Hand-over after the visit to the genomics lab

They need a benchtop centrifugal vacuum concentrator. It dries samples in open micro tubes by spinning them warm under vacuum. The bench has no house vacuum, so the unit brings its own pump, and it must catch the vapour's liquid instead of blowing it into the room. We expect to sell 2,000 a year.

- Load: 48 tubes of 1.5 or 2 mL, 10.8 mm across, rim 13 mm, up to 40 mm long below the rim. Samples are in water or ethanol.
- At least 150 g at the bottom of every tube, against foaming. Pressure 30 mbar or lower, warming up to 50 °C.
- It holds the liquid of two full loads, 200 mL, and is emptied without tools.
- Bench space is 550 mm wide and 650 mm deep, with everything attached but the mains plug. A shelf hangs 600 mm above the bench, and the lid must open under it.
- Two people lift it into place: 35 kg at most.
- 230 V through a standard IEC C13 lead, 400 W at most.
- Users want to see the samples. One hand opens the lid with under 25 N, and it stays open.
- The lid stays locked while anything turns, also in a power cut, and holds against a 100 N pull at its front edge. Samples must still be recoverable without power.
- Whatever carries the tubes lifts out without tools and is autoclaved at 121 °C for 20 minutes.
- Room at 15 to 30 °C, gloved hands, spills, daily use. IEC 61010-1 and 61010-2-020 apply.

We are an instrument maker with our own assembly, machining and sheet-metal work. The usual suppliers do castings, mouldings in plastic and rubber, pressings, extrusions, coatings, electronics and catalogue parts.

# The design

**Forty-eight tubes and one bar**

Two things size this machine: the circle that 48 tubes need, and the air that presses on whatever covers it.

One row of 48 rims, with 1 mm between them, needs a radius of 107 mm. Tilted at 45°, the tube tips would then reach 134 mm. Two staggered rows of 24, on radii of 81 and 71, bring the outer tips in to 108. The single row would widen the bowl by 26 mm in radius and raise the air load on the lid by some 43%. I take two rows and a bowl of 118 mm inside radius, which leaves a 40 mm tube about 5 mm from the wall.

A four-pole induction motor turns at 1,400 rpm, or 146.6 rad/s. The inner tips lie at 98 mm: 146.6² × 0.098 / 9.81 = 215 g. A two-pole motor would give four times that, and four times the energy to contain, for nothing the user asked for.

**Where the pump goes**

A two-stage PTFE diaphragm pump, rated 20 mbar and 1.9 m³/h, weighs 10.5 kg and stands 174 mm tall. Under the bowl it would lift the lid by about 125 mm, and the opening lid would swing up to 633 mm, into the shelf. Beside the bowl it adds 100 mm of width, 583 in all. Behind the bowl both limits hold, so the body gets a low front and a rear box 298 mm high. The lid hinges between them and leans back on the box at 107°, past upright, so it needs no stay.

The frame is a 4 mm steel chassis plate. On it stands a folded 3 mm deck that carries bowl, hinges and lock. The vacuum does not load the deck: air pushes the lid down on the bowl's rim and the bowl's floor up, and the two cancel within the bowl. A 1.5 mm bulkhead braces the deck sideways and parts the bowl from the warm pump bay.

**Turning a rotor behind a closed floor**

A shaft through the floor needs a running seal against vacuum, and its wear becomes a leak above the motor. I leave the floor closed to rotation and drag the rotor round with magnets, six below and six above. Face to face they are 8.5 mm apart: two skins of 1, two air gaps of 2, and the 2.5 mm floor; the PTFE casing of the upper magnets comes on top. The motor's 12 W at speed is 0.08 N m; I estimate slip at 0.5 N m, still to be tested.

The upper magnets sit in a hub that runs on two sealed bearings over a fixed pivot, with a lip seal below them. The rotor drops onto a cone of about 20° to the axis, too steep to wedge, and is held by its weight. A cross pin drives it. It lifts straight off: a spun aluminium dish on a glass-filled polypropylene hub, with stainless screws. These materials stand 121 °C. The plastic inserts of common lock nuts are near their limit there, so the rotor's lock nuts are all metal.

**A lid that air holds down**

Seeing the samples means a clear lid. Glass 15 mm thick would weigh about a quarter more than acrylic 25 mm thick, and would take some 29 N at the rear end of the grip. Acrylic also lets me mill the seal groove, grips and hinge notches straight into it. As a disc supported at a radius of 126, it sees 1.26 × 0.1 × (126/25)² = 3.2 MPa. That is low on purpose, because ethanol crazes stressed acrylic; how long it lasts in the vapour is to be tested.

The seal's lip touches at about 131.6 mm, so full vacuum clamps the lid with π × 131.6² × 0.1 = 5.4 kN. The hinge slots let the pins sink 0.3 and rise 0.6 mm, so the lid settles on its seal and not on its hinges.

Air cannot be the lock, since the rotor also turns before and after the vacuum. A spring pushes a flat bolt into a hook on the lid, and a solenoid draws it back, so it stays locked without power. A 2.5 mm wire through a hole in the right side pushes the bolt back by hand. The vent valve is open without power, which frees the lid from its 5.4 kN.

The lock sits in the rear right corner, only 46 mm ahead of the hinge. A 100 N pull at the front edge becomes 100 × 289/46 = 628 N at the hook. The bolt's heel passes that into the deck, and its tail tips onto a shelf of the lock's bracket with about 120 N.

**Catching the vapour after the pump**

A cold trap ahead of the pump works at 20 mbar, where water boils at about 17 °C. It would need refrigeration, and I have 3.5 kg left for it. Behind the pump the vapour is at room pressure and condenses on a wall at room temperature. So the condenser is a clear cup outside the body at the front left, on a bracket whose fork clicks over a foot. It slides out and drains through a plug turned by hand. The vapour path is PTFE, FKM, silicone, polypropylene, PMP and stainless steel, apart from the lid and the aluminium of rotor and magnet hub.

A silicone band of 130 W warms the bowl's wall. Pump, heater and motor take 180 + 130 + 30 = 340 W, and the small 12 V loads bring the rating to 350 W.

**Made 2,000 times a year**

- Housing, front panel, base, keys, rotor hub and condenser cup are injection moulded. The volume carries the tools, and the shapes need draft and even walls.
- Chassis, deck, bulkhead, covers and brackets are laser-cut, and bent where they have folds. The pump cover's sides are welded on before powder coating.
- The bowl is drawn from 2.5 mm stainless, with a 25 mm floor corner, and pierced afterwards.
- The lid is milled from cast sheet; pivot, spindle and port are turned.
- Pump, motor, fan, valve, solenoid, heater, switches, display and mains inlet are bought.

Assembly goes upwards from the chassis. Drive, valve, pump, main board and rear panel come first, then the deck with lock and hinge blocks, then the bowl with heater, sensor and pivot. Port, hose, the rest of the wiring and bulkhead follow. Housing and front panel go on as one unit, then the pump cover, base, feet and condenser. Spindle, rotor and lid come last.

**Against the hand-over note**

- 48 tubes, at least 150 g: met, 215 g in the inner row.
- 30 mbar: to be tested; the pump is rated 20, before hose losses and leaks.
- 50 °C: to be tested; the heater is meant for 60.
- 200 mL: met; the cup holds about 415 mL to the brim. Emptying without tools: met by the plug for all but some 15 mL, since its hole starts 4.5 mm above the cup's floor; the floor must rise to it.
- Vapour caught and not blown into the room: missed for ethanol where no fume hood is near. For water it isn't shown: 27 g an hour gives up 27 × 2,450 / 3,600 = 18 W, and the cup area that sheds this to still air is to be worked out.
- Bench space: met, 483 mm wide over the exhaust hose and 579 deep. Under the shelf: met, 508 mm with the lid upright.
- 35 kg: met, 31.5. 400 W through a C14 inlet: met, 350.
- Lid under 25 N: met with the acrylic lid, which takes 18 N at the middle of the grip and 23 N at its rear end. The grips end 159 mm from the hinge, because at 99 mm the lid would take 37 N. A glass lid needs its grip at the front edge, 289 mm from the hinge: with 15 mm glass it takes 29 × 159/289 = 16 N there, which leaves 9 N for the new lid's frame. It stays open: met.
- Locked while anything turns: missed if the magnets slip, since the tacho sits on the motor and does not see a rotor that has slipped. A second Hall sensor under the bowl must watch the hub's magnets and hold the lock until they stand still; its place, within reach of both rings of magnets, is to be tested, and its input on the main board is to be worked out. Locked without power, and released by hand: met by the spring and the wire hole.
- 100 N pull: to be tested. The short lever also multiplies play, and I estimate that the locked lid lifts 4 mm at its front. Whether it still guards and contains the rotor with that gap is to be worked out; if not, a second bolt must hold the front.
- Rotor out without tools: met. Autoclaving: to be tested over repeated cycles.
- Samples in view: met, through the clear lid.
- Room of 15 to 30 °C and gloves: to be tested. Spills and daily use: missed, since ethanol can craze the lid.
- IEC 61010: to be tested, containment above all.

Weak spots:

- The bowl's flat floor carries about 0.75 × 0.1 × (93/2.5)² = 104 MPa at its edge if the corner holds it stiffly, and more at the pivot's hole. It needs a proof test.
- I estimate the deck's up-and-down mode at 34 Hz, against 23.3 Hz of running. A tap test on the first built frame must confirm it before release, and a lower result calls for a stiffer deck.
- The lid must never be wiped with solvent, but labs wipe with ethanol, and a crazed lid can burst under 5.4 kN. A framed pane of toughened glass must replace it; thickness and weight are to be worked out.
- Some ethanol will pass the air-cooled cup, so its top nozzle can take a line to a fume hood. Where none is near, ethanol still reaches the room, so the nozzle must carry a carbon filter, sized by test.
- At 20 mbar the pump moves at most some 27 g of water an hour, so full loads of water dry slowly.

**Ethanol on the lid, and a rotor out of sight**

The model that follows doesn't have the glass lid with its front grip, the second sensor, the carbon filter or the raised cup floor yet. All four hold up its release.

design.py (build123d, millimetres) builds the pieces and their assembly, and ends with product, the parts list, where each made piece names the folder of its shop programs. Its other words: bodies: what moves as one, the first standing still; joins: how the copies of a body hold; joints: a tree, each at 0 in the pose drawn; after: joints that move first; holds_by: the pair that keeps a setting, or hand, or load; lifts_off: kept on by its weight, or free to be pulled out; loose: taken away before the rest moves; stops: copies that meet at the end of a range; couples: gears, screws, belts and cables; followers: pushed along until they touch; springs: their two ends; order: each copy with the way it comes from, and how far; show: about six seconds of the product at work; comes_out: pulls right out; bends: pressed aside as the other moves; yearly: how many are made in a year; spec: the ratings, loads, sizes and flows of such a product; harnesses: wires and cables with their ends, holds and runs, cut to length; fills: oil, gas, sand, potting or vacuum in a vessel, not drawn. Part 1 of 3:

FILE: design.py
"""Benchtop centrifugal vacuum concentrator for 48 micro tubes, with built-in diaphragm pump and exhaust condenser."""
from functools import cache
from math import acos, atan2, cos, degrees, hypot, radians, sin, tan

from build123d import *


# Body; x = y = 0 is the spindle's axis
half_width, belt_z, top_z, wall, side_draft = 165, 38, 202, 3, 0.6
housing_rear, body_rear, seam_gap, tongue_rear = 160.5, 365, 0.5, 175
front_line = [(-209, belt_z), (-207.5, 95), (-205, 130), (-199.5, 154), (-187, 175), (-168, 191), (-144, top_z)]
front_bow, top_bow, corner_r, edge_r = 14, 2, 33, 3
seam_x, seam_y, seam_splay = 133, -197, 1.2
joint_line = [(-172, belt_z), (-145, top_z)]  # rear edge of the front panel's flanges
lug_y, lug_bolts, lug_foot, lug_t = -176, (22, 97), 13, 4
foot_h, pad_h = 5, 2.5
base_z, base_taper, arch_r, arch_rise, arch_slope = foot_h + pad_h, 7, 640, 10, 10
feet = [(x, y) for y in (-110, 185, 325) for x in (-125, 125)]
chassis_t, deck_t, deck_half, deck_front, deck_rear, seam_strip = 4, 3, 160, -132, 155, (320, 6, 2)
deck_z = top_z - wall
deck_screws = [(x, y) for x in (-145, 145) for y in (-85, 95)]
bulkhead_t, bulkhead_y, bulkhead_bolts, bulkhead_feet = 1.5, 178, [(-120, 146), (120, 146)], [(-150, 170), (150, 170)]
# Pump cover
cover_t, cover_front, cover_z, cover_r, cover_rear_r, cover_lip = 1.5, 178, 298, 15, 8, 26
cover_pins, cover_screws = [(x, y) for x in (-151, 151) for y in (240, 340)], [(-110, 170), (110, 170)]
lip_screws, lip_screw_z, rear_screws, rear_screw_y = (-110, 110), 279, (-100, 0, 100), 350
inlet_x, inlet_z = 122, 85  # IEC 60320 C14
rocker_y, rocker_swing, rocker_stem, rocker_stem_w, ridge_slope, ridge_r = 14, 25, 9.5, 4.6, 20, 1
snap_d, snap_shank, snap_reach, snap_fitted, snap_stroke = 3, 4, 10, 8, 1  # the reach is from the rocker's pivot to the centre of the plunger's nose
ridge_depth = (snap_reach * cos(radians(rocker_swing / 2 + ridge_slope)) + snap_d / 2) / cos(radians(ridge_slope))
inlet_at = Pos(inlet_x, body_rear - cover_t, inlet_z) * Rot(-90, 0, 180)
snap_at = inlet_at * Pos(0, rocker_y, 0) * Rot(-rocker_swing / 2, 0, 0) * Pos(0, 0, snap_shank - snap_reach)
fan_at, fan_side, fan_t, fan_pitch, fan_r = (20, 223), 92, 20, 82.5, 44
# Control panel, in the plane of its facet
facet_tilt, facet_left, scoop_r = 35, -22, 22
facet = Plane((0, -183, 163), x_dir=(1, 0, 0), z_dir=(0, -cos(radians(facet_tilt)), sin(radians(facet_tilt))))
keys, key_d, start_d, key_travel, key_play = [(x, -9.5) for x in (-1, 15, 35, 57, 81, 107)], 12.5, 16.5, 0.3, 0.4
lamps, display_at, display_size = [(113, 18), (113, 8)], (45, 14), (99, 11)
film_t, dome_h, key_gap, display_recess, board_t, panel_depth, switch_h = 0.3, 0.5, 0.15, 1.5, 1.6, 11, 5
key_top = dome_h - 0.2  # clear of its pillow, so that the film cannot hold a switch down
relief_w, relief_depth = 3, 0.4  # round each key the film spans a hollow, free of adhesive
key_sizes = [key_d] * 5 + [start_d]
panel_bosses = [(7, -21), (46, -21), (93, -21), (-14, 13), (122, 13)]
panel_board_at, panel_board_size = (54, 0), (146, 52)
# Chamber
bowl_r, bowl_t, floor_z, rim_z, rim_r, floor_corner, rim_corner = 118, 2.5, 110, 204.5, 137, 25, 3.5
rim_studs = [Vector(131, 0).rotate(Axis.Z, a) for a in (30, 150, 210, 330)]
port_angle, port_z, port_seat, port_bore, port_key = 128, 180, 116.25, 6.1, 6
heater_z, heater_h, heater_angle, sensor_angle, sensor_z, gasket_t = 137, 28, 65, 85, 168, 4.5
chamber_stud, stud_flange = (-40, 65), 1  # ISO 13918 PT
# Magnetic drive
motor_h, motor_screws = 46, [(x, y) for x in (-24, 24) for y in (-24, 24)]
disc_r, disc_t, air_gap, magnet_r, magnet_skin, poles = 38, 8, 2, 28, 1, 6  # north and south in turn
hub_z, disc_z, set_screw_z = floor_z + air_gap, floor_z - bowl_t - air_gap, -14
bearings, bearing_grip = [(123, 22, 7), (135, 19, 6)], 0.02  # height, size and width of a 608 and a 626, N7 in the hub and sliding on the g6 pivot
shaft_seal_z, shaft_seal_d, shaft_seal_w, hub_magnet, magnet_grip, spigot_d = 116, 24, 5, (16, 7), 0.2, 14
spindle_z, cone_z, cone_h, cone_r, shaft_r = 141.5, 21.5, 8, 9, 6  # the cone is too steep to wedge
pivot_shape = [(12, 0), (12, 4), (6, 4), (6, 11.5), (5.4, 13), (3.995, 13), (3.995, 24.3), (3.6, 24.8), (2.995, 24.8), (2.995, 30), (2.5, 31)]
magnet_hub_shape = [(disc_r, 0), (disc_r, disc_t), (15, disc_t), (15, 37)]
seat_steps = [(27, shaft_seal_z - 1), (shaft_seal_d, shaft_seal_z + shaft_seal_w), *[(d - bearing_grip, z + w) for z, d, w in bearings], (spigot_d, hub_z + magnet_hub_shape[-1][1])]
hub_bore = [(d / 2, z - hub_z) for (_, low), (d, high) in zip([(0, hub_z), *seat_steps], seat_steps) for z in (low, high)]
drive_disc_shape = [(disc_r, 0), (disc_r, -disc_t), (10, -disc_t), (10, -19)]
spindle_shape = [(6.6, 0), (7.02, 1), (7.02, 7.5), (cone_r, 7.5), (cone_r, cone_z), (shaft_r, cone_z + cone_h), (shaft_r, 48.5), (3.5, 57.5), (2, 59.5)]
drive_pin_z, drive_pin_hole = 17.5, 2.97
port_shape = [(8.5, -1.2), (9, -0.7), (9, 0), (6, 0), (6, 12), (5, 13), (4.15, 13), (4.15, 25), (4.5, 26), (4.5, 27), (3.7, 33)]  # barb for hose of 8 bore
dish_z, dish_t, dish_floor, dish_r, dish_bend, dish_bore, tube_angle = 138, 2.5, 62, 91, 6, 93, 45
tube_hole, row_holes, rows, hub_screw_r = 11, 24, [(81, 7.5), (71, 0)], 54
drive_slots, rotor_foot = 8, 18
rotor_turn = -22
# Lid and lock
lid_z, lid_t, lid_half, lid_front, lid_rear, lid_bevel, lid_land, lid_corner, lid_heel = 206, 25, 162, -144, 157, 36, 3, 26, 10
seal_r, seal_w, seal_depth, seal_flank = 126, 6, 4, 82  # dovetail groove
seal_neck = seal_w - 2 * seal_depth / tan(radians(seal_flank))
grip_y, grip_size = -59, (12, 90, 12)  # further back, the lid would take over 25 N
hinge_x, hinge_y, hinge_z, hinge_w, hinge_notch, hinge_screws = 143, 145, 219, 10, 119, (133, 149)
hinge_sink, hinge_rise, pin_seat = 0.3, 0.6, 29.5  # the lid settles on its seal, whatever the hinges' height
hinge_play, lid_growth = 0.3, 0.4  # each notch is wider toward the middle, as warmth and damp widen the lid
pin_holes, pin_thread = [(10.5, 4.6), (6.1, pin_seat), (4.2, pin_seat + 14)], pin_seat + 11.5
lock_y, lock_z, hook_x, hook_t, hook_pin_z, hook_depth, bolt_stroke = 99, 186, 146, 3, 215, 15, 6
guide_x, solenoid_x, bolt_tip, bolt_pin_x, wing_x = 142, 115, 149.5, 136, 132
bolt_t, bolt_low, tail_low, bolt_play, bolt_ramp, finger_x = 3, -4, -10, 0.1, 25, 125
hook_w, hook_low, hook_toe, hook_hole, sill_gap, sill_slope, lock_shift = 17, -9, 20, 6.05, 0.15, 8, 2.5
lock_studs, solenoid_screws, switch_screws, switch_z = [(95, 123), (125, 123)], (92, 108), (-7, 2.5), 166
switch_range, bolt_hole = [-1.6, 1.6], (bolt_pin_x + 0.4, 3.4)  # the wide hole keeps side loads off the plunger
shelf_z = lock_z + tail_low - bolt_play - 1
# each switch's z runs along its button: one lies under the hook, one at the bolt's finger
switch_places = [Pos(guide_x + 2, lock_y, switch_z), Pos(finger_x + 11, lock_y + 0.7, shelf_z - 7.4) * Rot(0, -90, 0)]
switch_bolts = [place * Pos(x, y, 0) * Rot(0, turn, 0) for place, x, turn in zip(switch_places, (6.4, 0), (90, -90)) for y in switch_screws]
# Pump, vent valve and main board
hose_d, vacuum_hose_d, hose_bore, suction_bend, exhaust_x, exhaust_y, exhaust_z, suction_z = 12, 14, 8, 36, -137, 212, 214, 72
valve_at, valve_h = Vector(190, 0).rotate(Axis.Z, port_angle), 48
pump_mounts, mount_h, pump_y = [(x, y) for x in (-90, 70) for y in (250, 330)], 20, 290
board_at, board_size, board_z = (60, 175), (150, 100), belt_z - chassis_t + 12
board_holes = [(x, y) for x in (-70, 70) for y in (-45, 45)]
earth_studs, earth_tab = [(122, 268), (104, 250), (-50, 118), (-70, 205)], Vector(cover_t - half_width, 192, 55)
tie_mounts = [(-55, -110), (-55, 10), (-25, 85), (12, 85), (50, 85), (90, 85), (128, 243), (-30, 228)]
rear_tie = Vector(-30, body_rear - 2 * cover_t, 62)
# Condenser, about its own axis
trap_x, trap_y, trap_z, trap_side, trap_pitch, trap_chamfer = -231, feet[0][1], 143.5, 84, 67, 5
plate_t, head_t, cup_r, cup_h, cup_wall, cup_flange = 2.5, 15, 37.5, 118, 2.5, 5
bracket_x, bracket_t, bracket_bolts = -179, 2.5, (88, 130)
bracket_half, fork_tip, fork_throat, guide_ribs = 28, -80, 22.2, (-150, -85)
inlet_well, inlet_h, elbow_rise, drain_z, drain_flat, drain_boss = 24, 8.3, 15, 12, 34, 12
trap_bolts = [(x * trap_pitch / 2, y * trap_pitch / 2) for x in (-1, 1) for y in (-1, 1)]
elbow_at = Pos(trap_x, trap_y + trap_side / 2, trap_z - head_t + inlet_h)
elbow_barb = elbow_at * Pos(0, 18, 0) * Rot(elbow_rise - 90, 0, 0)
exhaust_way = [(exhaust_x - 2, exhaust_y, exhaust_z), (-276, exhaust_y, exhaust_z), (-324, 143, 203), (elbow_barb * Pos(0, 0, 95)).position, (elbow_barb * Pos(0, 0, 9)).position]
exhaust_bend = [52, 45, 150]
suction_way = [Vector(134, 0, port_z).rotate(Axis.Z, port_angle), valve_at + (0, 0, port_z), valve_at + (0, 0, belt_z + valve_h + 2)]

UP = (Align.CENTER, Align.CENTER, Align.MIN)
DOWN = (Align.CENTER, Align.CENTER, Align.MAX)
CUT = Mode.SUBTRACT
lean = tan(radians(side_draft))
cover_seam = housing_rear + seam_gap - (top_z - belt_z) * lean
# the right seam between housing and front panel; its x points outward
seam = Pos(seam_x, seam_y, belt_z) * Rot(0, 0, -seam_splay) * Rot(0, side_draft, 0)


# ---------- shared shapes
def turned(shape):
    """A solid of revolution about z through the (radius, z) points."""
    with BuildPart() as p:
        with BuildSketch(Plane.XZ):
            with BuildLine():
                Polyline((0, shape[0][1]), *shape, (0, shape[-1][1]), close=True)
            make_face()
        revolve()
    return p.part


def block(x0, x1, y0, y1, z0, z1):
    return Solid.make_box(x1 - x0, y1 - y0, z1 - z0, Plane((x0, y0, z0)))


def rod(at, way, d, length):
    return Solid.make_cylinder(d / 2, length, Plane(at, z_dir=way))


def drilled(at, way, d, depth):
    """A blind hole with a drill's point."""
    return Plane(at, z_dir=way).location * turned([(d / 2, 0), (d / 2, depth)]).fuse(Solid.make_cone(d / 2, 0, 0.3 * d, Plane.XY.offset(depth)))


def bent(points, t, radii=None):
    """The section of a bent sheet along its middle line; the inside radius is one thickness unless given."""
    with BuildSketch() as s:
        with BuildLine():
            FilletPolyline(*points, radius=[r + t / 2 for r in radii or [t] * (len(points) - 2)])
        trace(line_width=t)
    return s.sketch


def plan(half, front, bow, corner, rear):
    """The body seen from above: straight sides and a bowed front."""
    with BuildSketch() as s:
        with BuildLine():
            Polyline((-half, front + bow), (-half, rear), (half, rear), (half, front + bow))
            ThreePointArc((half, front + bow), (0, front), (-half, front + bow))
        make_face()
        fillet(s.vertices().group_by(Axis.Y)[0], corner)
    return s.face()


@cache
def body(inset):
    """The front body, inset from its skin, with the scoop for the controls."""
    line, sections = Edge.make_spline([Vector(y, z) for y, z in front_line]), []
    for k in range(13):
        at, way = line @ (k / 12), line % (k / 12)
        z = {0: belt_z - inset, 12: top_z - inset}.get(k, at.Y - inset * way.X)
        bow = top_bow + (front_bow - top_bow) * (at.X - front_line[-1][0]) / (front_line[0][0] - front_line[-1][0])
        sections.append(Pos(0, 0, z) * plan(half_width - inset - (z - belt_z) * lean, at.X + inset * way.Y, bow, corner_r - inset, cover_front + inset))
    with BuildPart() as p:
        loft(sections)
        if inset < edge_r:
            fillet(p.edges().group_by(Axis.Z)[-1].sort_by(Axis.Y)[:-1], edge_r - inset)
        with BuildSketch(facet * Plane.XZ.offset(-80)) as scoop:
            with Locations((facet_left + 100, 30)):
                RectangleRounded(200 + 2 * (scoop_r + inset), 60 + 2 * inset, scoop_r + inset)
        extrude(amount=160, mode=CUT)
    return p.part


@cache
def front_bay(wider):
    """What lies between the two seams, in front of the joint."""
    (y0, z0), (y1, z1) = joint_line
    with BuildPart() as p:
        with BuildSketch(Plane.YZ):
            Polygon((2 * y0 - y1, 2 * z0 - z1), (2 * y1 - y0, 2 * z1 - z0), (-400, 2 * z1 - z0), (-400, 2 * z0 - z1), align=None)
        extrude(amount=200, both=True)
        split(bisect_by=Plane(seam * Pos(wider, 0, 0) * Rot(0, 90, 0)), keep=Keep.BOTTOM)
        split(bisect_by=Plane.YZ)
        mirror(about=Plane.YZ)
    return p.part


def behind_housing(gap=0):
    return Pos(0, housing_rear + gap, belt_z) * Rot(side_draft, 0, 0) * block(-300, 300, 0, 300, -50, 300)


def lug_place(side):
    return Pos(side * (seam_x + wall + (lug_y - seam_y) * tan(radians(seam_splay))), lug_y, belt_z) * Rot(0, 0, 90 - side * (90 + seam_splay))


# each bolt's z points along its shank, from the inner face of the front panel's flange
flange_bolts = [lug_place(side) * Rot(0, side_draft, 0) * Pos(-2 * wall, 0, z) * Rot(0, 90, 0) for side in (1, -1) for z in lug_bolts]
lug_screws = [tuple((lug_place(side) * Pos(lug_foot, 0, 0)).position)[:2] for side in (1, -1)]
hinge_holes = [(side * hinge_x, y) for side in (-1, 1) for y in hinge_screws]
valve_screws = [(valve_at.X, valve_at.Y + y) for y in (-9, 9)]
hook_slot = Pos(hook_x + hook_t / 2, lock_y - 3) * Face(Wire.make_rect(hook_t + 3, 36))
hinge_windows = [Pos(side * hinge_x, hinge_y - 4) * Face(Wire.make_rect(hinge_w + 1, 29)) for side in (-1, 1)]
fan_screws = [(fan_at[0] + x * fan_pitch / 2, fan_at[1] + z * fan_pitch / 2) for x in (-1, 1) for z in (-1, 1)]
bulkhead_screws = [Pos(x, y, deck_z) for x, y in bulkhead_bolts]
tube_places = [Rot(0, 0, first + 360 * k / row_holes) * Pos(r, 0, (r - dish_floor) * tan(radians(tube_angle))) * Rot(0, -tube_angle, 0)
               for r, first in rows for k in range(row_holes)]
tube_seats = [Pos(0, 0, dish_z) * Rot(0, 0, rotor_turn) * place * Pos(0, 0, 0.2) for place in tube_places[:row_holes:row_holes // 2]]
hub_screws = [Vector(hub_screw_r, 0).rotate(Axis.Z, 60 * k) for k in range(6)]
magnets = [Vector(magnet_r, 0).rotate(Axis.Z, 360 * k / poles) for k in range(poles)]
# each pin's z points into the lid from its side: two for the hinges, and one for the hook
lid_pins = [Plane((side * lid_half, y, z), z_dir=(-side, 0, 0)).location for side, y, z in ((-1, hinge_y, hinge_z), (1, hinge_y, hinge_z), (1, lock_y, hook_pin_z))]


# ---------- casing
def make_housing(holes=True):
    with BuildPart() as p:
        add(body(0))
        add(body(wall) - front_bay(wall), mode=CUT)
        add(block(-deck_half - 1.5, deck_half + 1.5, deck_rear + 0.5, housing_rear, deck_z - wall, deck_z + 1))
        add([front_bay(0), behind_housing()], mode=CUT)
        add(block(-deck_half, deck_half, deck_rear + 1, tongue_rear, deck_z - wall, deck_z))  # a tongue shuts the seam, and carries the cover's seal
        add([rod((x, y, deck_z), (0, 0, 1), 7.5, wall - cover_t) for x, y in cover_screws])
        with BuildSketch(Plane.XY.offset(top_z)):  # kerbs keep spills out of the slots
            add([hook_slot, *hinge_windows])
            offset(amount=1.5)
        extrude(amount=1)
        with BuildSketch(Plane.XY.offset(top_z + 1)):
            Circle(rim_r + 1)
            add([hook_slot, *hinge_windows])
        extrude(amount=-wall - 1, mode=CUT)
        add([rod((x, y, top_z), (0, 0, -1), 3.6, 2 * wall) for x, y in cover_screws], mode=CUT)
        if holes:
            add([b * rod((0, 0, 0), (0, 0, 1), 4.5, 3 * wall) for b in flange_bolts], mode=CUT)
            add(rod((half_width, lock_y, lock_z), (-1, 0, 0), 3, 3 * wall), mode=CUT)  # a wire of 2.5 pushes the bolt back
    return p.part


def make_front_panel(holes=True):
    with BuildPart() as p:
        add(body(0) & front_bay(0))
        add(body(wall) & front_bay(-wall), mode=CUT)
        with BuildSketch(facet):
            add(panel_openings())
        extrude(amount=-wall - 1, mode=CUT)
        with BuildSketch(facet):
            for at, d in zip(keys, key_sizes):
                with Locations(at):
                    Circle(d / 2 + relief_w)
        extrude(amount=-relief_depth, mode=CUT)
        with Locations(facet * Pos(0, 0, -panel_depth)):
            with Locations(panel_bosses):
                Cone(2.9, 3.05, panel_depth - wall + 0.5, align=UP)
                Cone(1.2, 1.12, 9, align=UP, mode=CUT)
        if holes:
            add([b * rod((0, 0, -1), (0, 0, 1), 4.5, 2 * wall) for b in flange_bolts], mode=CUT)
    return p.part


def panel_openings():
    with BuildSketch() as s:
        with Locations(display_at):
            RectangleRounded(*display_size, 0.5)
        for at, d in zip(keys, key_sizes):
            with Locations(at):
                Circle(d / 2 + key_gap)
        with Locations(lamps):
            Circle(1.6)
    return s.sketch


def film_outline():
    with BuildSketch() as s:
        with BuildLine():
            ThreePointArc((-21, -36), (55, -33), (131, -19))
            ThreePointArc((131, 25), (55, 34), (-21, 35))
            Line((131, -19), (131, 25))
            Line((-21, 35), (-21, -36))
        make_face()
        fillet(s.vertices(), 3)
    return s.sketch


def pillows(z):
    return [Solid.make_cone(d / 2, d / 2 - dome_h, dome_h, Plane((*at, z))) for at, d in zip(keys, key_sizes)]


def make_panel_film():
    """Unbroken over display, lamps and keys, with a pillow embossed over each key."""
    with BuildPart() as p:
        extrude(film_outline(), film_t)
        add(pillows(film_t))
        add(pillows(0), mode=CUT)
    return p.part


def make_key(d=key_d):
    """A plunger under the film that stands on its switch by a pin, and is kept in by a flange with play behind the panel."""
    r, flange = d / 2, -wall - key_play
    with BuildPart() as p:
        add(turned([(r + 1.1, flange - 1), (r + 1.1, flange), (r, flange), (r - 0.05, key_top)]))
        fillet(p.edges().sort_by(Axis.Z)[-1], 1)
        add(turned([(r - 1.2, flange - 1), (r - 1.3, key_top - 1.3)]), mode=CUT)
        add(turned([(1, switch_h - panel_depth), (1.1, key_top - 1.3)]))
    return p.part


def make_start_key():
    return make_key(start_d)


@cache
def tray(inset):
    """The grey base, inset from its skin; its front arches up between the feet."""
    front, low = front_line[0][0], base_z + inset
    shift = base_taper * (belt_z - low) / (belt_z - base_z)
    with BuildPart() as p:
        loft([Pos(0, 0, z) * plan(half_width - i, front + i, front_bow, corner_r - i, body_rear - i) for z, i in ((low, inset + shift), (belt_z, inset))], ruled=True)
        with Locations(Pos(0, front + base_taper, base_z + arch_rise) * Rot(-arch_slope, 0, 0) * Pos(0, 30, -arch_r)):
            Cylinder(arch_r + inset, 120, rotation=(90, 0, 0), mode=CUT)
        with Locations([(x, y, low - pad_h) for x, y in feet]):
            Cone(15 - inset, 17 - inset, pad_h, align=UP)
    return p.part


def make_base():
    with BuildPart() as p:
        add(tray(0))
        add(tray(wall), mode=CUT)
        with Locations([(x, y, belt_z - chassis_t) for x, y in feet]):
            Cone(5.5, 5, belt_z - chassis_t - base_z + 0.5, align=DOWN)
            Cone(2.7, 2.3, belt_z, align=DOWN, mode=CUT)
        for y, z in ((bracket_half + 1.3, 1), (bracket_half - 7, bracket_t + 0.4)):  # ribs beside and over the condenser's fork
            with BuildSketch(Plane.XY.offset(base_z)), Locations([(sum(guide_ribs) / 2, trap_y + side * y) for side in (-1, 1)]):
                SlotOverall(guide_ribs[1] - guide_ribs[0], 2)
            extrude(amount=z - base_z, taper=1)
        with BuildSketch(Plane.XY.offset(base_z)), Locations((0, -40)), GridLocations(10, 0, 24, 1):  # air inlet and drain
            SlotOverall(50, 4, rotation=90)
        extrude(amount=wall, mode=CUT)
        for x in (-seam_x, seam_x):  # the seams run on down the base
            add(Solid.extrude_taper(Pos(x, seam_y) * Face(Wire.make_rect(1.9, 20)), (0, 0, belt_z), side_draft) - tray(0.5), mode=CUT)
    return p.part


def make_chassis():
    with BuildPart() as p:
        with BuildSketch():
            add(plan(half_width - 5, front_line[0][0] + 5, front_bow, corner_r - 5, body_rear - 5))
            standoffs = [(board_at[0] + x, board_at[1] + y) for x, y in board_holes]
            tapped = feet + deck_screws + bulkhead_feet + [(x, rear_screw_y) for x in rear_screws] + earth_studs + cover_pins
            for d, places in ((4, tapped), (4.2, standoffs), (4.5, motor_screws + lug_screws + valve_screws), (5.5, pump_mounts)):
                with Locations(places):
                    Circle(d / 2, mode=CUT)
            with Locations((0, -160)), GridLocations(40, 0, 6, 1):  # room air enters in front of the chamber
                Circle(16, mode=CUT)
        extrude(amount=-chassis_t)
    return p.part


def make_deck(holes=True):
    """A bridge that carries chamber, lock and hinges."""
    x, low, high, flat = deck_half - deck_t / 2, belt_z + deck_t / 2, deck_z - deck_t / 2, deck_half - 2 * deck_t
    with BuildPart() as p:
        with BuildSketch(Plane.XZ.offset(-deck_rear)):
            add(bent([(20 - x, low), (-x, low), (-x, high), (x, high), (x, low), (x - 20, low)], deck_t))
        extrude(amount=deck_rear + 105)
        with BuildSketch(Plane.XY.offset(deck_z)):
            Polygon((-flat + 10, -105), (-100, deck_front), (100, deck_front), (flat - 10, -105), align=None)
        extrude(amount=-deck_t)
        with BuildSketch(Plane.XY.offset(deck_z)):
            Circle(bowl_r + 6)
            SlotArc(Edge.make_circle(bowl_r + 6, start_angle=heater_angle - 3, end_angle=sensor_angle + 3), 13)  # the leads of heater and sensor pass here
            add(hook_slot)
            with Locations(rim_studs + hinge_holes):
                Circle(2.25)
            with Locations(lock_studs):
                Circle(2)
        extrude(amount=-deck_t, mode=CUT)
        add([rod((x, y, belt_z), (0, 0, 1), 4.5, deck_t) for x, y in deck_screws], mode=CUT)
        with BuildSketch(Plane.YZ):
            with Locations((26, 115)):
                RectangleRounded(190, 100, 15)
        extrude(amount=deck_half, both=True, mode=CUT)
        add(rod((deck_half, lock_y, lock_z), (-1, 0, 0), 4, deck_t), mode=CUT)
        if holes:
            with Locations(bulkhead_screws):
                CounterSinkHole(1.7, 3.4, deck_t, 90)
    return p.part


def make_bulkhead():
    """A shear wall from the deck's top to the chassis, which keeps the deck's sway far above the rotor's speed, and parts the chamber from the warm pump bay."""
    t, top, low, foot_w = bulkhead_t, deck_z - deck_t, belt_z + 5, 20
    y = bulkhead_y + t / 2
    with BuildPart() as p:
        add(block(-deck_half, deck_half, bulkhead_y, bulkhead_y + t, low, top - 3 * t))
        with BuildSketch(Plane.YZ):
            add(bent([(y, low), (y, top - t / 2), (deck_rear - 17, top - t / 2)], t))
        extrude(amount=bulkhead_bolts[1][0] + 12, both=True)
        with BuildSketch(*[Plane.YZ.offset(x) for x, _ in bulkhead_feet]):
            add(bent([(y, low + 10), (y, belt_z + t / 2), (housing_rear + 2, belt_z + t / 2)], t))
        extrude(amount=foot_w / 2, both=True)
        with BuildSketch(Plane.XZ.offset(-bulkhead_y)):  # arches over the main board and the pump hose
            with Locations((board_at[0] - 18, low)):
                RectangleRounded(board_size[0] + 46, 110, 10)
            with Locations((valve_at.X, low)):
                SlotCenterToCenter(2 * (suction_z - low), vacuum_hose_d + 8, rotation=90)
        extrude(amount=-t, mode=CUT)
        add([rod((*at, top), (0, 0, -1), 4.2, t) for at in bulkhead_bolts + cover_screws] + [rod((*at, belt_z), (0, 0, 1), 4.5, t) for at in bulkhead_feet], mode=CUT)
    return p.part


def make_lug():
    high, mid = lug_bolts[1] + 8, lug_t / 2
    with BuildPart() as p:
        with BuildSketch(Plane.XZ):
            add(bent([(lug_foot + 6, mid), (mid + mid * lean, mid), (mid + high * lean, high)], lug_t))
        extrude(amount=7, both=True)
        add([Rot(0, side_draft, 0) * rod((-1, 0, z), (1, 0, 0), 4, 6) for z in lug_bolts] + [rod((lug_foot, 0, 0), (0, 0, 1), 4, lug_t)], mode=CUT)
    return p.part


def make_pump_cover():
    mid = cover_t / 2
    way = [(cover_seam, top_z - mid), (cover_front + mid, top_z - mid), (cover_front + mid, cover_z - mid), (body_rear - mid, cover_z - mid), (body_rear - mid, cover_z - cover_lip)]
    with BuildPart() as p:
        with BuildSketch(Plane.YZ):
            add(bent(way, cover_t, [cover_t, cover_r - cover_t, cover_rear_r - cover_t]))
        extrude(amount=half_width - cover_t, both=True)
        add([rod((x, body_rear, lip_screw_z), (0, -1, 0), 3.4, cover_t) for x in lip_screws] + [rod((*at, top_z), (0, 0, -1), 3.6, cover_t) for at in cover_screws], mode=CUT)
    return p.part


def cover_side(side):
    x, low = side * (half_width - cover_t / 2), belt_z + cover_t / 2
    with BuildPart() as p:
        with BuildSketch(Plane.XZ.offset(-body_rear)):
            add(bent([(x - side * 22, low), (x, low), (x, cover_z)], cover_t))
        extrude(amount=body_rear - cover_seam)
        add(block(-half_width, half_width, cover_seam, cover_front, top_z, cover_z), mode=CUT)
        add(Pos(0, 0, 2 * cover_t) * (behind_housing(seam_gap) + block(-300, 300, housing_rear + seam_gap, 400, 0, belt_z)), mode=Mode.INTERSECT)
        add(block(-deck_half - 0.5, deck_half + 0.5, cover_seam, exhaust_y + 16, belt_z, belt_z + cover_t), mode=CUT)  # the flange passes bulkhead and barb
        add(block(-half_width, half_width, body_rear - 6, body_rear, belt_z, belt_z + 2 * cover_t), mode=CUT)
        fillet(p.edges().filter_by(Axis.X).group_by(Axis.Z)[-1].sort_by(Axis.Y)[0], cover_r)
        fillet(p.edges().filter_by(Axis.X).group_by(Axis.Y)[-1].sort_by(Axis.Z)[-1], cover_rear_r)
        add([rod((x, y, belt_z), (0, 0, 1), 4.6, cover_t) for x, y in cover_pins], mode=CUT)
    return p.part


def make_left_side():
    with BuildPart() as p:
        add(cover_side(-1))
        add(rod((-half_width, exhaust_y, exhaust_z), (1, 0, 0), 28, cover_t), mode=CUT)
    return p.part


def make_right_side():
    with BuildPart() as p:
        add(cover_side(1))
        with BuildSketch(Plane.YZ.offset(half_width)):  # air inlet in front of the pump's fan
            with Locations((pump_y, 144)):
                with GridLocations(0, 9, 1, 12):
                    SlotOverall(100, 4)
        extrude(amount=-cover_t, mode=CUT)
    return p.part


def make_rear_panel():
    y, low, half = body_rear - 1.5 * cover_t, belt_z + cover_t / 2, half_width - cover_t - 0.5
    with BuildPart() as p:
        with BuildSketch(Plane.YZ):
            add(bent([(rear_screw_y - 8, low), (y, low), (y, cover_z - cover_rear_r - 2)], cover_t))
        extrude(amount=half, both=True)
        add([block(x, x + 30, 0, body_rear, belt_z, belt_z + 4) for x in (-half - 7, half - 23)], mode=CUT)
        add([rod((x, rear_screw_y, belt_z), (0, 0, 1), 4.5, cover_t) for x in rear_screws], mode=CUT)
        with BuildSketch(Plane.XZ.offset(-body_rear)):
            with Locations((inlet_x, inlet_z)):
                Rectangle(28, 48)
            with Locations([(x, lip_screw_z) for x in lip_screws]):
                Circle(2.1)
            with Locations(fan_screws):
                Circle(2.75)
            for x in range(-35, 36, 7):  # the fan's grille
                with Locations((fan_at[0] + x, fan_at[1])):
                    SlotOverall(round(2 * fan_r * sin(acos(x / fan_r))), 5, rotation=90)
        extrude(amount=2 * cover_t, mode=CUT)
    return p.part


# ---------- chamber and drive
def bowl_line(out):
    """The chamber's inner face from the axis to the rim, moved outward by out; z = 0 is the floor."""
    depth = rim_z - floor_z
    with BuildLine() as line:
        FilletPolyline((0, -out), (bowl_r + out, -out), (bowl_r + out, depth - out), (rim_r, depth - out), radius=[floor_corner + out, rim_corner + bowl_t - out])
    return line.line


def make_chamber():
    with BuildPart() as p:
        with BuildSketch(Plane.XZ):
            with BuildLine():
                add([bowl_line(0), bowl_line(bowl_t)])
                Line((0, 0), (0, -bowl_t))
                Line((rim_r, rim_z - floor_z), (rim_r, rim_z - floor_z - bowl_t))
            make_face()
        revolve()
        add(rod((0, 0, 0), (0, 0, -1), 6.2, bowl_t), mode=CUT)
        add(Rot(0, 0, port_angle) * rod((bowl_r - 2, 0, port_z - floor_z), (1, 0, 0), 12.2, 6), mode=CUT)
    return p.part


def make_rim_gasket():
    """Closed-cell foam, squeezed by a third, down to the spacers: it keeps the chamber's heat from the deck, and lets no spill into the housing."""
    with BuildPart() as p:
        with BuildSketch():
            Circle(rim_r + 1)
            Circle(bowl_r + 6, mode=CUT)
            with Locations(rim_studs):
                Circle(4, mode=CUT)
        extrude(amount=gasket_t)
    return p.part


def make_suction_port():
    with BuildPart() as p:
        add(turned(port_shape))
        Hole(port_bore / 2)
        with BuildSketch(Plane.XY.offset(port_shape[0][1])):  # a key holds it while the nut is tightened
            RegularPolygon(port_key / 2, 6, major_radius=False)
        extrude(amount=port_key, mode=CUT)
    return p.part


def make_pivot():
    with BuildPart() as p:
        add(turned(pivot_shape))
        add([rod((0, 0, 0), (0, 0, 1), 14.2, 1.6), drilled((0, 0, 0), (0, 0, 1), 5, 11.5), rod((0, 0, 0), (0, 0, 1), 6, 9.5)], mode=CUT)
    return p.part


def make_magnet_hub():
    """A bell, shut by the spindle above and a lip seal below. The magnets pull it onto the pivot, and a hand lifts it off for cleaning or exchange."""
    with BuildPart() as p:
        add(turned(magnet_hub_shape))
        add(turned(hub_bore), mode=CUT)
        add([rod(at + (0, 0, magnet_skin), (0, 0, 1), hub_magnet[0] - magnet_grip, disc_t) for at in magnets], mode=CUT)
    return p.part


def make_drive_disc():
    with BuildPart() as p:
        add(turned(drive_disc_shape))
        add([rod((0, 0, 0), (0, 0, -1), 16, 7), rod((0, 0, 0), (0, 0, -1), 6, 19), rod((0, 0, set_screw_z), (1, 0, 0), 4, 10)], mode=CUT)
        add([rod(at - (0, 0, magnet_skin), (0, 0, -1), 15.1, disc_t) for at in magnets], mode=CUT)
    return p.part


def make_spindle():
    with BuildPart() as p:
        add(turned(spindle_shape))
        add(rod((-10, 0, drive_pin_z), (1, 0, 0), drive_pin_hole, 20), mode=CUT)
    return p.part


def ring(outer, inner, high):
    with BuildPart() as p:
        Cylinder(outer / 2, high, align=UP)
        Hole(inner / 2)
    return p.part


# ---------- rotor
def make_rotor_dish():
    half, rise = tan(radians(tube_angle / 2)) * dish_t / 2, (dish_r - dish_floor) * tan(radians(tube_angle))
    rim = Vector(dish_r, rise) + Vector(0, -dish_t / 2).rotate(Axis.Z, tube_angle)
    with BuildPart() as p:
        with BuildSketch(Plane.XZ):
            add(bent([(dish_bore / 2, -dish_t / 2), (dish_floor + half, -dish_t / 2), rim], dish_t, [dish_bend]))
        revolve()
        add([place * rod((0, 0, 1), (0, 0, -1), tube_hole, dish_t + 2) for place in tube_places], mode=CUT)
        add([rod(at, (0, 0, -1), 3.2, dish_t) for at in hub_screws], mode=CUT)  # lock nuts lie below
    return p.part


def make_rotor_hub():
    """A bell with a tapered spigot for the dish; z = 0 is the dish's floor. The cone centres it, and the lands above and below take side loads."""
    on_cone = lambda r: (r + 0.02, spindle_z + cone_z - dish_z + cone_h * (cone_r - r) / (cone_r - shaft_r))
    spigot, skirt = dish_bore / 2, 12.5
    outside = [(spigot - 2.5, -dish_t), (spigot - 0.5, -dish_t), (spigot, 0), (59, 0), (59, 3), (45.5, 3), (27, 21), (26.5, 25), (13, 26), (11.3, 28), (11, 40), (8.6, 40), (8.4, 36)]
    inside = [(shaft_r + 0.1, 36), on_cone(shaft_r + 0.15), on_cone(cone_r + 0.1), (cone_r + 0.25, skirt), (11.7, skirt), (11.9, 23), (23.5, 22), (24, 19.5), (spigot - 2.6, 0)]
    with BuildPart() as p:
        with BuildSketch(Plane.XZ):
            with BuildLine():
                Polyline(*outside, *inside, close=True)
            make_face()
        revolve()
        for k in range(drive_slots // 2):  # pointed teeth lead the drive pin between straight flanks, however the rotor is put on
            with BuildSketch(Plane.YZ.rotated((0, 0, 360 * k / drive_slots))):
                Polygon((-4.6, skirt), (4.6, skirt), (1.7, 17.5), (1.63, 24), (-1.63, 24), (-1.7, 17.5), align=None)
            extrude(amount=12.5, both=True, mode=CUT)
        add([rod(at, (0, 0, 1), 3.3, 3) for at in hub_screws], mode=CUT)
    return p.part


# ---------- lid and lock
def lid_slab():
    """z = 0 is the underside."""
    run = (lid_t - lid_land) * tan(radians(lid_bevel))
    with BuildPart() as p:
        with BuildSketch(Plane.YZ):
            Polygon((lid_front, lid_land), (lid_rear, lid_land), (lid_rear, lid_t), (lid_front + run, lid_t), align=None)
        extrude(amount=lid_half, both=True)
        fillet(p.edges().filter_by(lambda e: e.center().Y < 0 and lid_land < e.center().Z < lid_t), lid_corner)
        extrude(p.faces().sort_by(Axis.Z)[0], lid_land)
    return p.part


def hinge_notches():
    with BuildSketch() as s:
        with Locations([(side * (hinge_x - lid_growth / 2), lid_rear) for side in (-1, 1)]):
            SlotOverall(2 * (lid_rear - hinge_notch), hinge_w + 2 * hinge_play + lid_growth, rotation=90)
    return s.sketch


def hook_seat():
    with BuildSketch() as s:
        with Locations((hook_x + hook_t / 2, lock_y)):
            SlotOverall(hook_w + 3, hook_t + 0.2, rotation=90)
    return s.sketch


def make_lid():
    with BuildPart() as p:
        add(lid_slab())
        fillet(p.edges().group_by(Axis.Z)[0].sort_by(Axis.Y)[-1], lid_heel)
        with BuildSketch(Plane.XZ):
            with Locations((seal_r, seal_depth)):
                Trapezoid(seal_w, seal_depth, seal_flank, rotation=180, align=(Align.CENTER, Align.MIN))
        revolve(mode=CUT)
        add(rod((0, seal_r, 0), (0, 0, 1), seal_w + 0.5, seal_depth), mode=CUT)  # where the groove's cutter enters, and a fingernail lifts the seal
        with BuildSketch():
            with Locations((-lid_half, grip_y), (lid_half, grip_y)):
                RectangleRounded(2 * grip_size[0], grip_size[1], 8)
        extrude(amount=grip_size[2], mode=CUT)
        extrude(hinge_notches(), lid_t, mode=CUT)
        extrude(hook_seat(), hook_depth, mode=CUT)
        for place in lid_pins:  # ISO 7379 shoulder screws 6 x 25
            at, way = place.position - (0, 0, lid_z), Plane(place).z_dir
            add([*[drilled(at, way, *size) for size in pin_holes], rod(at, way, 5, pin_thread)], mode=CUT)
    return p.part


def make_lid_seal():
    """A foot in the lid's groove, a land that carries the lid, and a lip that the outside air presses on the chamber's rim."""
    land, neck = rim_z - lid_z, seal_neck / 2
    section = [(-seal_w / 2, seal_depth), (-neck, 0), (-2, land), (2, land), (5.6, land - 1), (5.7, land - 0.4), (neck, land + 0.7), (neck, 0), (seal_w / 2, seal_depth)]
    with BuildPart() as p:
        with BuildSketch(Plane.XZ):
            with Locations((seal_r, 0)):
                Polygon(*section, align=None)
        revolve()
    return p.part


def hinge_blank():
    """The origin lies on the deck, under the pin."""
    with BuildPart() as p:
        with BuildSketch(Plane.YZ):
            with Locations((-18, 0)):
                Rectangle(28, 29, align=Align.MIN)
            fillet(vertices().group_by(Axis.Y)[-1], 6)
        extrude(amount=hinge_w / 2, both=True)
    return p.part


def hinge_slot():
    with BuildSketch() as s:
        with Locations((0, (hinge_rise - hinge_sink) / 2)):
            SlotOverall(6 + hinge_sink + hinge_rise, 6.3, rotation=90)
    return s.sketch


def make_hinge_block():
    with BuildPart() as p:
        add(hinge_blank())
        with BuildSketch(Plane.YZ), Locations((0, hinge_z - deck_z)):
            add(hinge_slot())
        extrude(amount=hinge_w, both=True, mode=CUT)
        for y in hinge_screws:
            add([drilled((0, y - hinge_y, 0), (0, 0, 1), 3.3, 11.5), rod((0, y - hinge_y, 0), (0, 0, 1), 4, 9)], mode=CUT)
    return p.part


def make_lid_hook():
    """A flat link that hangs on a pin in the lid; the origin lies on the bolt's axis, in its inner face.
    Its toe meets the bolt's ramp as it swings in. The sill slopes, so that shifting the lock along its slots sets the gap under the bolt."""
    half, top = hook_w / 2, lid_z + hook_depth - 0.15 - lock_z
    sill = lambda y: (y, bolt_low - sill_gap + (y - bolt_t / 2) * tan(radians(sill_slope)))
    with BuildPart() as p:
        with BuildSketch(Plane.YZ):
            Polygon((-half, hook_low), (hook_toe, hook_low), (hook_toe, hook_low + 4), (half, 4), (half, top), (-half, top), align=None)
            front, toe = vertices().group_by(Axis.Y)[0].sort_by(Axis.X)
            fillet(front, 4)
            fillet(toe, 2)
            Polygon(sill(-5), sill(5), (5, 8.5), (-5, 8.5), align=None, mode=CUT)
            with Locations((0, hook_pin_z - lock_z)):
                Circle(hook_hole / 2, mode=CUT)
        extrude(amount=hook_t)
    return p.part


def make_lock_bolt():
    """Flat and greased, with a steep ramp for the hook. A pull on the lid goes through its heel into the deck; its lower wing is the stop, and its finger works the bolt switch."""
    heel = deck_z - deck_t - bolt_play - lock_z
    nose = [(guide_x + 2, heel), (bolt_tip, heel - (bolt_tip - guide_x - 2) / tan(radians(bolt_ramp))), (bolt_tip, bolt_low), (guide_x, bolt_low)]
    tail = [(guide_x, tail_low), (finger_x, tail_low), (finger_x, tail_low - 8), (finger_x - 3, tail_low - 8), (finger_x - 3, tail_low + 4), (wing_x, tail_low + 4)]
    with BuildPart() as p:
        with BuildSketch(Plane.XZ):
            with BuildLine():
                Polyline((wing_x, heel), *nose, *tail, close=True)
            make_face()
            with Locations((bolt_hole[0], 0)):
                Circle(bolt_hole[1] / 2, mode=CUT)
        extrude(amount=bolt_t / 2, both=True)
    return p.part


def make_lock_bracket():
    """A wall for the solenoid, a flange under the deck, a shelf under the bolt's tail, and a leg that stands against the deck and guides its nose."""
    back, top, left, shelf = lock_y + 11, deck_z - deck_t - 1, solenoid_x - 30, shelf_z
    with BuildPart() as p:
        add([block(left, guide_x - 2, back - 1, back + 1, shelf + 3, top - 3), block(left, solenoid_x + 2, back - 1, back + 1, shelf - 1, lock_z)])
        with Locations((guide_x - 2, back - 3, shelf + 3)):
            add(ring(8, 4, top - shelf - 6) & block(0, 4, 0, 4, 0, top))
        add([block(guide_x, guide_x + 2, lock_y, back - 3, shelf + 3, top - 3), block(guide_x, guide_x + 2, lock_y - 13, back - 5, switch_z - 6, top + 1)])
        with BuildSketch(Plane.YZ.offset(left)):
            add(bent([(back, lock_z), (back, top), (lock_studs[0][1] + 9, top)], 2))
        extrude(amount=48)
        with BuildSketch(Plane.YZ.offset(finger_x + 1)):
            add(bent([(back, lock_z), (back, shelf), (lock_y - 11, shelf)], 2))
        extrude(amount=13.5)
        add(block(guide_x, guide_x + 2, lock_y - 1.8, lock_y + 1.8, lock_z + bolt_low - bolt_play, top + 1), mode=CUT)
        with BuildSketch(Plane.XY.offset(top)), Locations(lock_studs):
            SlotCenterToCenter(2 * lock_shift, 4.3, rotation=90)
        extrude(amount=1, both=True, mode=CUT)
        add([rod((x, back - 1, lock_z - 4), (0, 1, 0), 3.4, 2) for x in solenoid_screws], mode=CUT)
        add([place * rod((0, 0, -6.4), (0, 0, -1), 2, 2) for place in switch_bolts], mode=CUT)
    return p.part


def make_bolt_spring():
    """The room that its coils take."""
    return ring(10.7, 9.4, wing_x - solenoid_x)


# ---------- condenser and hoses
def trap_square():
    with BuildSketch() as s:
        Rectangle(trap_side, trap_side)
        chamfer(s.vertices(), trap_chamfer)
    return s.sketch


def make_condenser_plate():
    """z = 0 is the underside."""
    x = bracket_x - trap_x - plate_t / 2
    with BuildPart() as p:
        with BuildSketch():
            add(trap_square())
        extrude(amount=plate_t)
        with BuildSketch(Plane.XZ):
            add(bent([(0, plate_t / 2), (x, plate_t / 2), (x, bracket_bolts[0] - 10 - trap_z)], plate_t))
        extrude(amount=32, both=True)
        add([rod((*at, 0), (0, 0, 1), 5.5, plate_t) for at in trap_bolts] + [rod((0, 0, 0), (0, 0, 1), 11, plate_t)], mode=CUT)
        add([rod((x - 2, 0, z - trap_z), (1, 0, 0), 5.5, 4) for z in bracket_bolts], mode=CUT)
    return p.part


def make_condenser_bracket():
    """It stands on the bench; its fork slides in between the base's ribs and clicks over the front left foot."""
    x, low, foot = bracket_x + bracket_t / 2, bracket_t / 2, feet[0][0]
    with BuildPart() as p:
        with BuildSketch(Plane.XZ):
            add(bent([(fork_tip, low), (x, low), (x, trap_z - 3)], bracket_t))
        extrude(amount=bracket_half, both=True)
        fillet(p.edges().filter_by(Axis.Z).group_by(Axis.X)[-1], 4)
        with BuildSketch(), Locations((foot, 0)):
            Circle(11.5)
            Polygon((0, -fork_throat / 2), (5, -fork_throat / 2), (fork_tip - foot, -16), (fork_tip - foot, 16), (5, fork_throat / 2), (0, fork_throat / 2), align=None)
        extrude(amount=bracket_t, mode=CUT)
        add([rod((x - 2, 0, z), (1, 0, 0), 5.5, 4) for z in bracket_bolts], mode=CUT)
    return p.part


def make_condenser_head():
    """z = 0 is the underside; the exhaust enters from behind and turns down into the cup."""
    side = (0, trap_side / 2, inlet_h)
    with BuildPart() as p:
        with BuildSketch():
            add(trap_square())
            with Locations(trap_bolts):
                Circle(2.75, mode=CUT)
            Circle(5, mode=CUT)
        extrude(amount=head_t)
        add(ring(77.6, 72, 1.6), mode=CUT)  # groove for the O-ring
        add([drilled(side, (0, -1, 0), 9, 18), rod(side, (0, -1, 0), 10, 14), drilled((0, inlet_well, 0), (0, 0, 1), 7, inlet_h)], mode=CUT)
    return p.part


@cache
def cup_room(out=0):
    with BuildPart() as p:
        add(turned([(cup_r - cup_wall - 2 + out, cup_wall - cup_h - out), (cup_r - cup_wall + out, 0)]))
        fillet(p.edges().sort_by(Axis.Z)[0], 1.5 + out)
    return p.part


def drain_pad():
    """A thicker wall behind the plug's seat, and a boss for its thread."""
    with BuildPart() as p:
        with BuildSketch(Plane.YZ):
            Circle(7.5)
            Trapezoid(15.5, 14, 89, align=(Align.CENTER, Align.MAX))
        extrude(amount=drain_boss)
        add(block(-6, 3.5, -20, 20, -20, 11))
    return Pos(-drain_flat, 0, drain_z - cup_h) * Rot(0, -1, 0) * p.part


def make_condenser_cup(drain_d=10):
    """z = 0 is the flange's top."""
    with BuildPart() as p:
        with BuildSketch():
            add(trap_square())
        extrude(amount=-8, taper=1)
        with BuildSketch(Plane.XY.offset(-8)):
            add(trap_square())
            offset(amount=-2, kind=Kind.INTERSECTION)
        extrude(amount=8 - cup_flange, taper=1, mode=CUT)
        add(cup_room(cup_wall))
        add(cup_room() - drain_pad(), mode=CUT)
        add(Pos(-drain_flat, 0, drain_z - cup_h) * Rot(0, -side_draft, 0) * block(-5, 0, -20, 20, -20, 11), mode=CUT)  # seat for the plug's seal
        with BuildSketch(Plane.XY.offset(-cup_h)), Locations((drain_boss / 2 - drain_flat + 0.3, 0)):  # the boss is cored from below
            Rectangle(drain_boss - 5, 10.5)
        add(extrude(amount=drain_z - 3, taper=1, mode=Mode.PRIVATE) - rod((-cup_r, 0, drain_z - cup_h), (1, 0, 0), 14, 20), mode=CUT)
        add([rod((*at, 0), (0, 0, -1), 5.5, cup_flange) for at in trap_bolts], mode=CUT)
        add(rod((-cup_r, 0, drain_z - cup_h), (1, 0, 0), drain_d, drain_boss + 5), mode=CUT)
    return p.part


def make_drain_plug():
    """z = 0 is the face that bears on the seal."""
    with BuildPart() as p:
        with BuildSketch():
            Circle(9)
            with PolarLocations(9.3, 14):
                Circle(1.1, mode=CUT)
        extrude(amount=6, taper=1)
        add(turned([(4.4, -14), (5, -13.4), (5, 0)]))
        add(turned([(3, -14), (2.8, 2)]), mode=CUT)
        with BuildSketch(Plane.XY.offset(6)):
            Rectangle(12, 1.6)
        extrude(amount=-2, taper=2, mode=CUT)
    return p.part


def hose(way, radius, d):
    with BuildPart() as p:
        with BuildLine() as line:
            FilletPolyline(*way, radius=radius)
        with BuildSketch(Plane(way[0], z_dir=Vector(way[1]) - Vector(way[0]))):
            Circle(d / 2)
            Circle(hose_bore / 2, mode=CUT)
        sweep(path=line.wire())
    return p.part


def make_exhaust_hose():
    return hose(exhaust_way, exhaust_bend, hose_d)


def make_suction_hose():
    return hose(suction_way, suction_bend, vacuum_hose_d)


def make_pump_hose():
    return ring(vacuum_hose_d, hose_bore, pump_y - 52 - valve_at.Y - 17)


# ---------- boards
def board(size, holes):
    with BuildPart() as p:
        with BuildSketch():
            Rectangle(*size)
            with Locations(holes):
                Circle(1.6, mode=CUT)
        extrude(amount=board_t)
    return p.part


def make_main_board():
    return board(board_size, board_holes)

def make_panel_board():
    return board(panel_board_size, [(x - panel_board_at[0], y - panel_board_at[1]) for x, y in panel_bosses])


# ---------- bought parts
def screw(d, length, head_d, head_h, socket=0):
    with BuildPart() as p:
        add(turned([(d / 2, -length), (d / 2, 0), (head_d / 2, 0), (head_d / 2, head_h)]))
        if socket:
            with BuildSketch(Plane.XY.offset(head_h)):
                RegularPolygon(socket / 2, 6, major_radius=False)
            extrude(amount=-head_h / 2, mode=CUT)
    return p.part


def nut(d, flats, high, dome=0):
    with BuildPart() as p:
        with BuildSketch():
            RegularPolygon(flats / 2, 6, major_radius=False)
        extrude(amount=high)
        if dome:
            add(turned([(3.8, high), (3.8, dome - 3), (2, dome)]))
        Cylinder(d / 2, dome * 0.6 or high, align=UP, mode=CUT)
    return p.part


def pin(d, length):
    return turned([(d / 2, 0), (d / 2, length)])


def o_ring(bore, cord):
    return Solid.make_torus((bore + cord) / 2, cord / 2)


def barb(length=20):
    """For hose of 8 bore, along z."""
    return turned([(4.15, 0), (4.15, length - 7), (4.5, length - 7), (4.5, length - 6), (3.7, length)])


def make_motor():
    with BuildPart() as p:
        Cylinder(42, motor_h, align=UP)
        chamfer(p.edges().sort_by(Axis.Z)[-1], 5)
        add([rod((*at, 0), (0, 0, 1), 4, 8) for at in motor_screws] + [rod((0, 0, 5), (0, 0, 1), 6.05, motor_h)], mode=CUT)
    return p.part


def make_motor_shaft():
    top = disc_z - 8 - belt_z
    with BuildPart() as p:
        add(turned([(2.99, 5), (2.99, top)]))
        add(block(2.5, 4, -3, 3, motor_h + 2, top), mode=CUT)
    return p.part


def make_pump():
    """Two opposed heads on a crankcase, with the motor to the right."""
    low, front = belt_z + mount_h, pump_y - 50
    with BuildPart() as p:
        add([block(-135, 85, front, front + 100, low, low + 8), block(-135, -40, front, front + 100, low + 8, 92), block(-128, -47, front + 7, front + 93, 92, 196),
             block(-135, -40, front, front + 100, 196, 232), rod((-47, pump_y, 144), (1, 0, 0), 110, 147), block(20, 80, pump_y - 25, pump_y + 25, low + 8, 100),
             block(20, 90, front - 8, front + 20, 120, 168), block(exhaust_x, -96, exhaust_y - 10, front, exhaust_z - 10, exhaust_z + 10)])
        add([Pos(valve_at.X, front, suction_z) * Rot(90, 0, 0) * barb(), Pos(exhaust_x, exhaust_y, exhaust_z) * Rot(0, -90, 0) * barb()])
        add([rod((valve_at.X, front - 20, suction_z), (0, 1, 0), 6, 70), block(-122, -100, pump_y - 8, pump_y + 8, suction_z - 5, exhaust_z + 5),
             rod((-107, pump_y, exhaust_z), (0, -1, 0), 8, pump_y - exhaust_y + 5), rod((-107, exhaust_y, exhaust_z), (-1, 0, 0), 6, 55)], mode=CUT)
        add([rod((*at, low), (0, 0, 1), 5, 8) for at in pump_mounts], mode=CUT)
    return p.part


def make_pump_mount():
    with BuildPart() as p:
        add(turned([(8, 0), (8, mount_h), (2.5, mount_h), (2.5, mount_h + 7)]))
        Cylinder(2.5, 6.5, align=UP, mode=CUT)
    return p.part


def make_fan():
    """z = 0 is the face that it blows out of."""
    with BuildPart() as p:
        with BuildSketch():
            RectangleRounded(fan_side, fan_side, 5)
            Circle(fan_r, mode=CUT)
            Circle(16)
            with PolarLocations(30, 4):
                Rectangle(30, 2)
            with GridLocations(fan_pitch, fan_pitch, 2, 2):
                Circle(2.15, mode=CUT)
        extrude(amount=-fan_t)
    return p.part


def make_shaft_seal():
    """Its lip faces the chamber, so that venting presses it shut."""
    with BuildPart() as p:
        add(pin(shaft_seal_d, shaft_seal_w))
        add(turned([(5.9, 0), (5.9, 0.6), (7, shaft_seal_w)]), mode=CUT)
        add(ring(shaft_seal_d - 4, 15, shaft_seal_w - 1.5), mode=CUT)
    return p.part


def make_vent_valve():
    """A through tee, whose third way the coil shuts."""
    level = suction_z - belt_z
    with BuildPart() as p:
        Box(26, 30, valve_h, align=UP)
        add([rod((13, 0, 22), (1, 0, 0), 26, 32), Pos(0, 0, valve_h) * barb(), Pos(0, 15, level) * Rot(-90, 0, 0) * barb()])
        add([rod((0, 0, level - 3), (0, 0, 1), 6, 50), rod((0, -2, level), (0, 1, 0), 5.8, 50)] + [rod((0, y - valve_at.Y, 0), (0, 0, 1), 4, 8) for _, y in valve_screws], mode=CUT)
    return p.part


def make_solenoid():
    """The origin is the middle of its mouth."""
    with BuildPart() as p:
        add(block(-30, 0, -10, 10, -9, 9))
        add([rod((0, 0, 0), (-1, 0, 0), 8.1, 18 + bolt_stroke)] + [rod((x - solenoid_x, 10, -4), (0, -1, 0), 3, 5) for x in solenoid_screws], mode=CUT)
    return p.part


def make_plunger():
    at = bolt_pin_x - solenoid_x
    with BuildPart() as p:
        add(rod((-18, 0, 0), (1, 0, 0), 8, 18 + at + 3.5))
        add([block(at - 4.5, at + 4, -1.55, 1.55, -4, 4), rod((at, -4, 0), (0, 1, 0), 2.48, 8)], mode=CUT)
    return p.part


def make_lock_switch():
    with BuildPart() as p:
        add(block(0, 6.4, -12, 8, -3, 7))
        add([rod((0, y, 0), (1, 0, 0), 2.2, 7) for y in switch_screws], mode=CUT)
        add([rod((3.2, 0, 1.2), (0, 0, 1), 4, 5), rod((3.2, 0, 6), (0, 0, 1), 3.1, 1)], mode=CUT)
    return p.part


def make_key_switch():
    with BuildPart() as p:
        Box(6, 6, 3.5, align=UP)
        add(turned([(2.3, 2 - key_travel), (2.3, 2.5), (1.8, 2.5), (1.8, 3.5)]), mode=CUT)
    return p.part


def make_display():
    with BuildPart() as p:
        Box(display_size[0] + 7, display_size[1] + 7, panel_depth - wall - 0.5, align=UP)
        Box(display_size[0] - 0.6, display_size[1] - 0.6, panel_depth - display_recess, align=UP)
    return p.part


def make_lamp():
    with BuildPart() as p:
        add(turned([(1.9, 0), (1.9, 1), (1.5, 1), (1.5, 4.2), (0.6, 5.1)]))
        Box(3, 0.5, 4, align=DOWN)
    return p.part


def make_mains_inlet():
    """z = 0 is the panel's outer face; the C14 socket lies below the switch, whose well stops the rocker's stem both ways."""
    half = rocker_stem * sin(radians(rocker_swing / 2)) + rocker_stem_w / 2 * cos(radians(rocker_swing / 2))
    low = -ridge_depth - half * tan(radians(ridge_slope))
    with BuildPart() as p:
        Box(27.9, 47.9, 25, align=DOWN)
        Box(32, 54, 2.5, align=UP)
        add([Pos(0, 0, -cover_t) * turned([(0.1, -4), (1.2, 0)]).moved(Pos(x, 0, 0)) for x in (-13.3, 13.3)])
        add([block(-12.2, 12.2, -21, -4.5, -14, 3), block(-7.6, 7.6, rocker_y - 6.5, rocker_y + 6.5, -8, 3)], mode=CUT)
        with BuildSketch(Plane.YZ) as well, Locations((rocker_y, 0)):
            Polygon((-half, 0), (-half, low), (0, -ridge_depth), (half, low), (half, 0), align=None)
            fillet(well.vertices().group_by(Axis.Y)[1], ridge_r)
        extrude(amount=7.6, both=True, mode=CUT)
        add([block(x - 1, x + 1, y - 2, y + 2, -14, z) for x, y, z in ((-7, -14.5, -2), (7, -14.5, -2), (0, -10.5, 1))])
        add(rod((-9, rocker_y, 0), (1, 0, 0), 2.1, 18), mode=CUT)
    return p.part
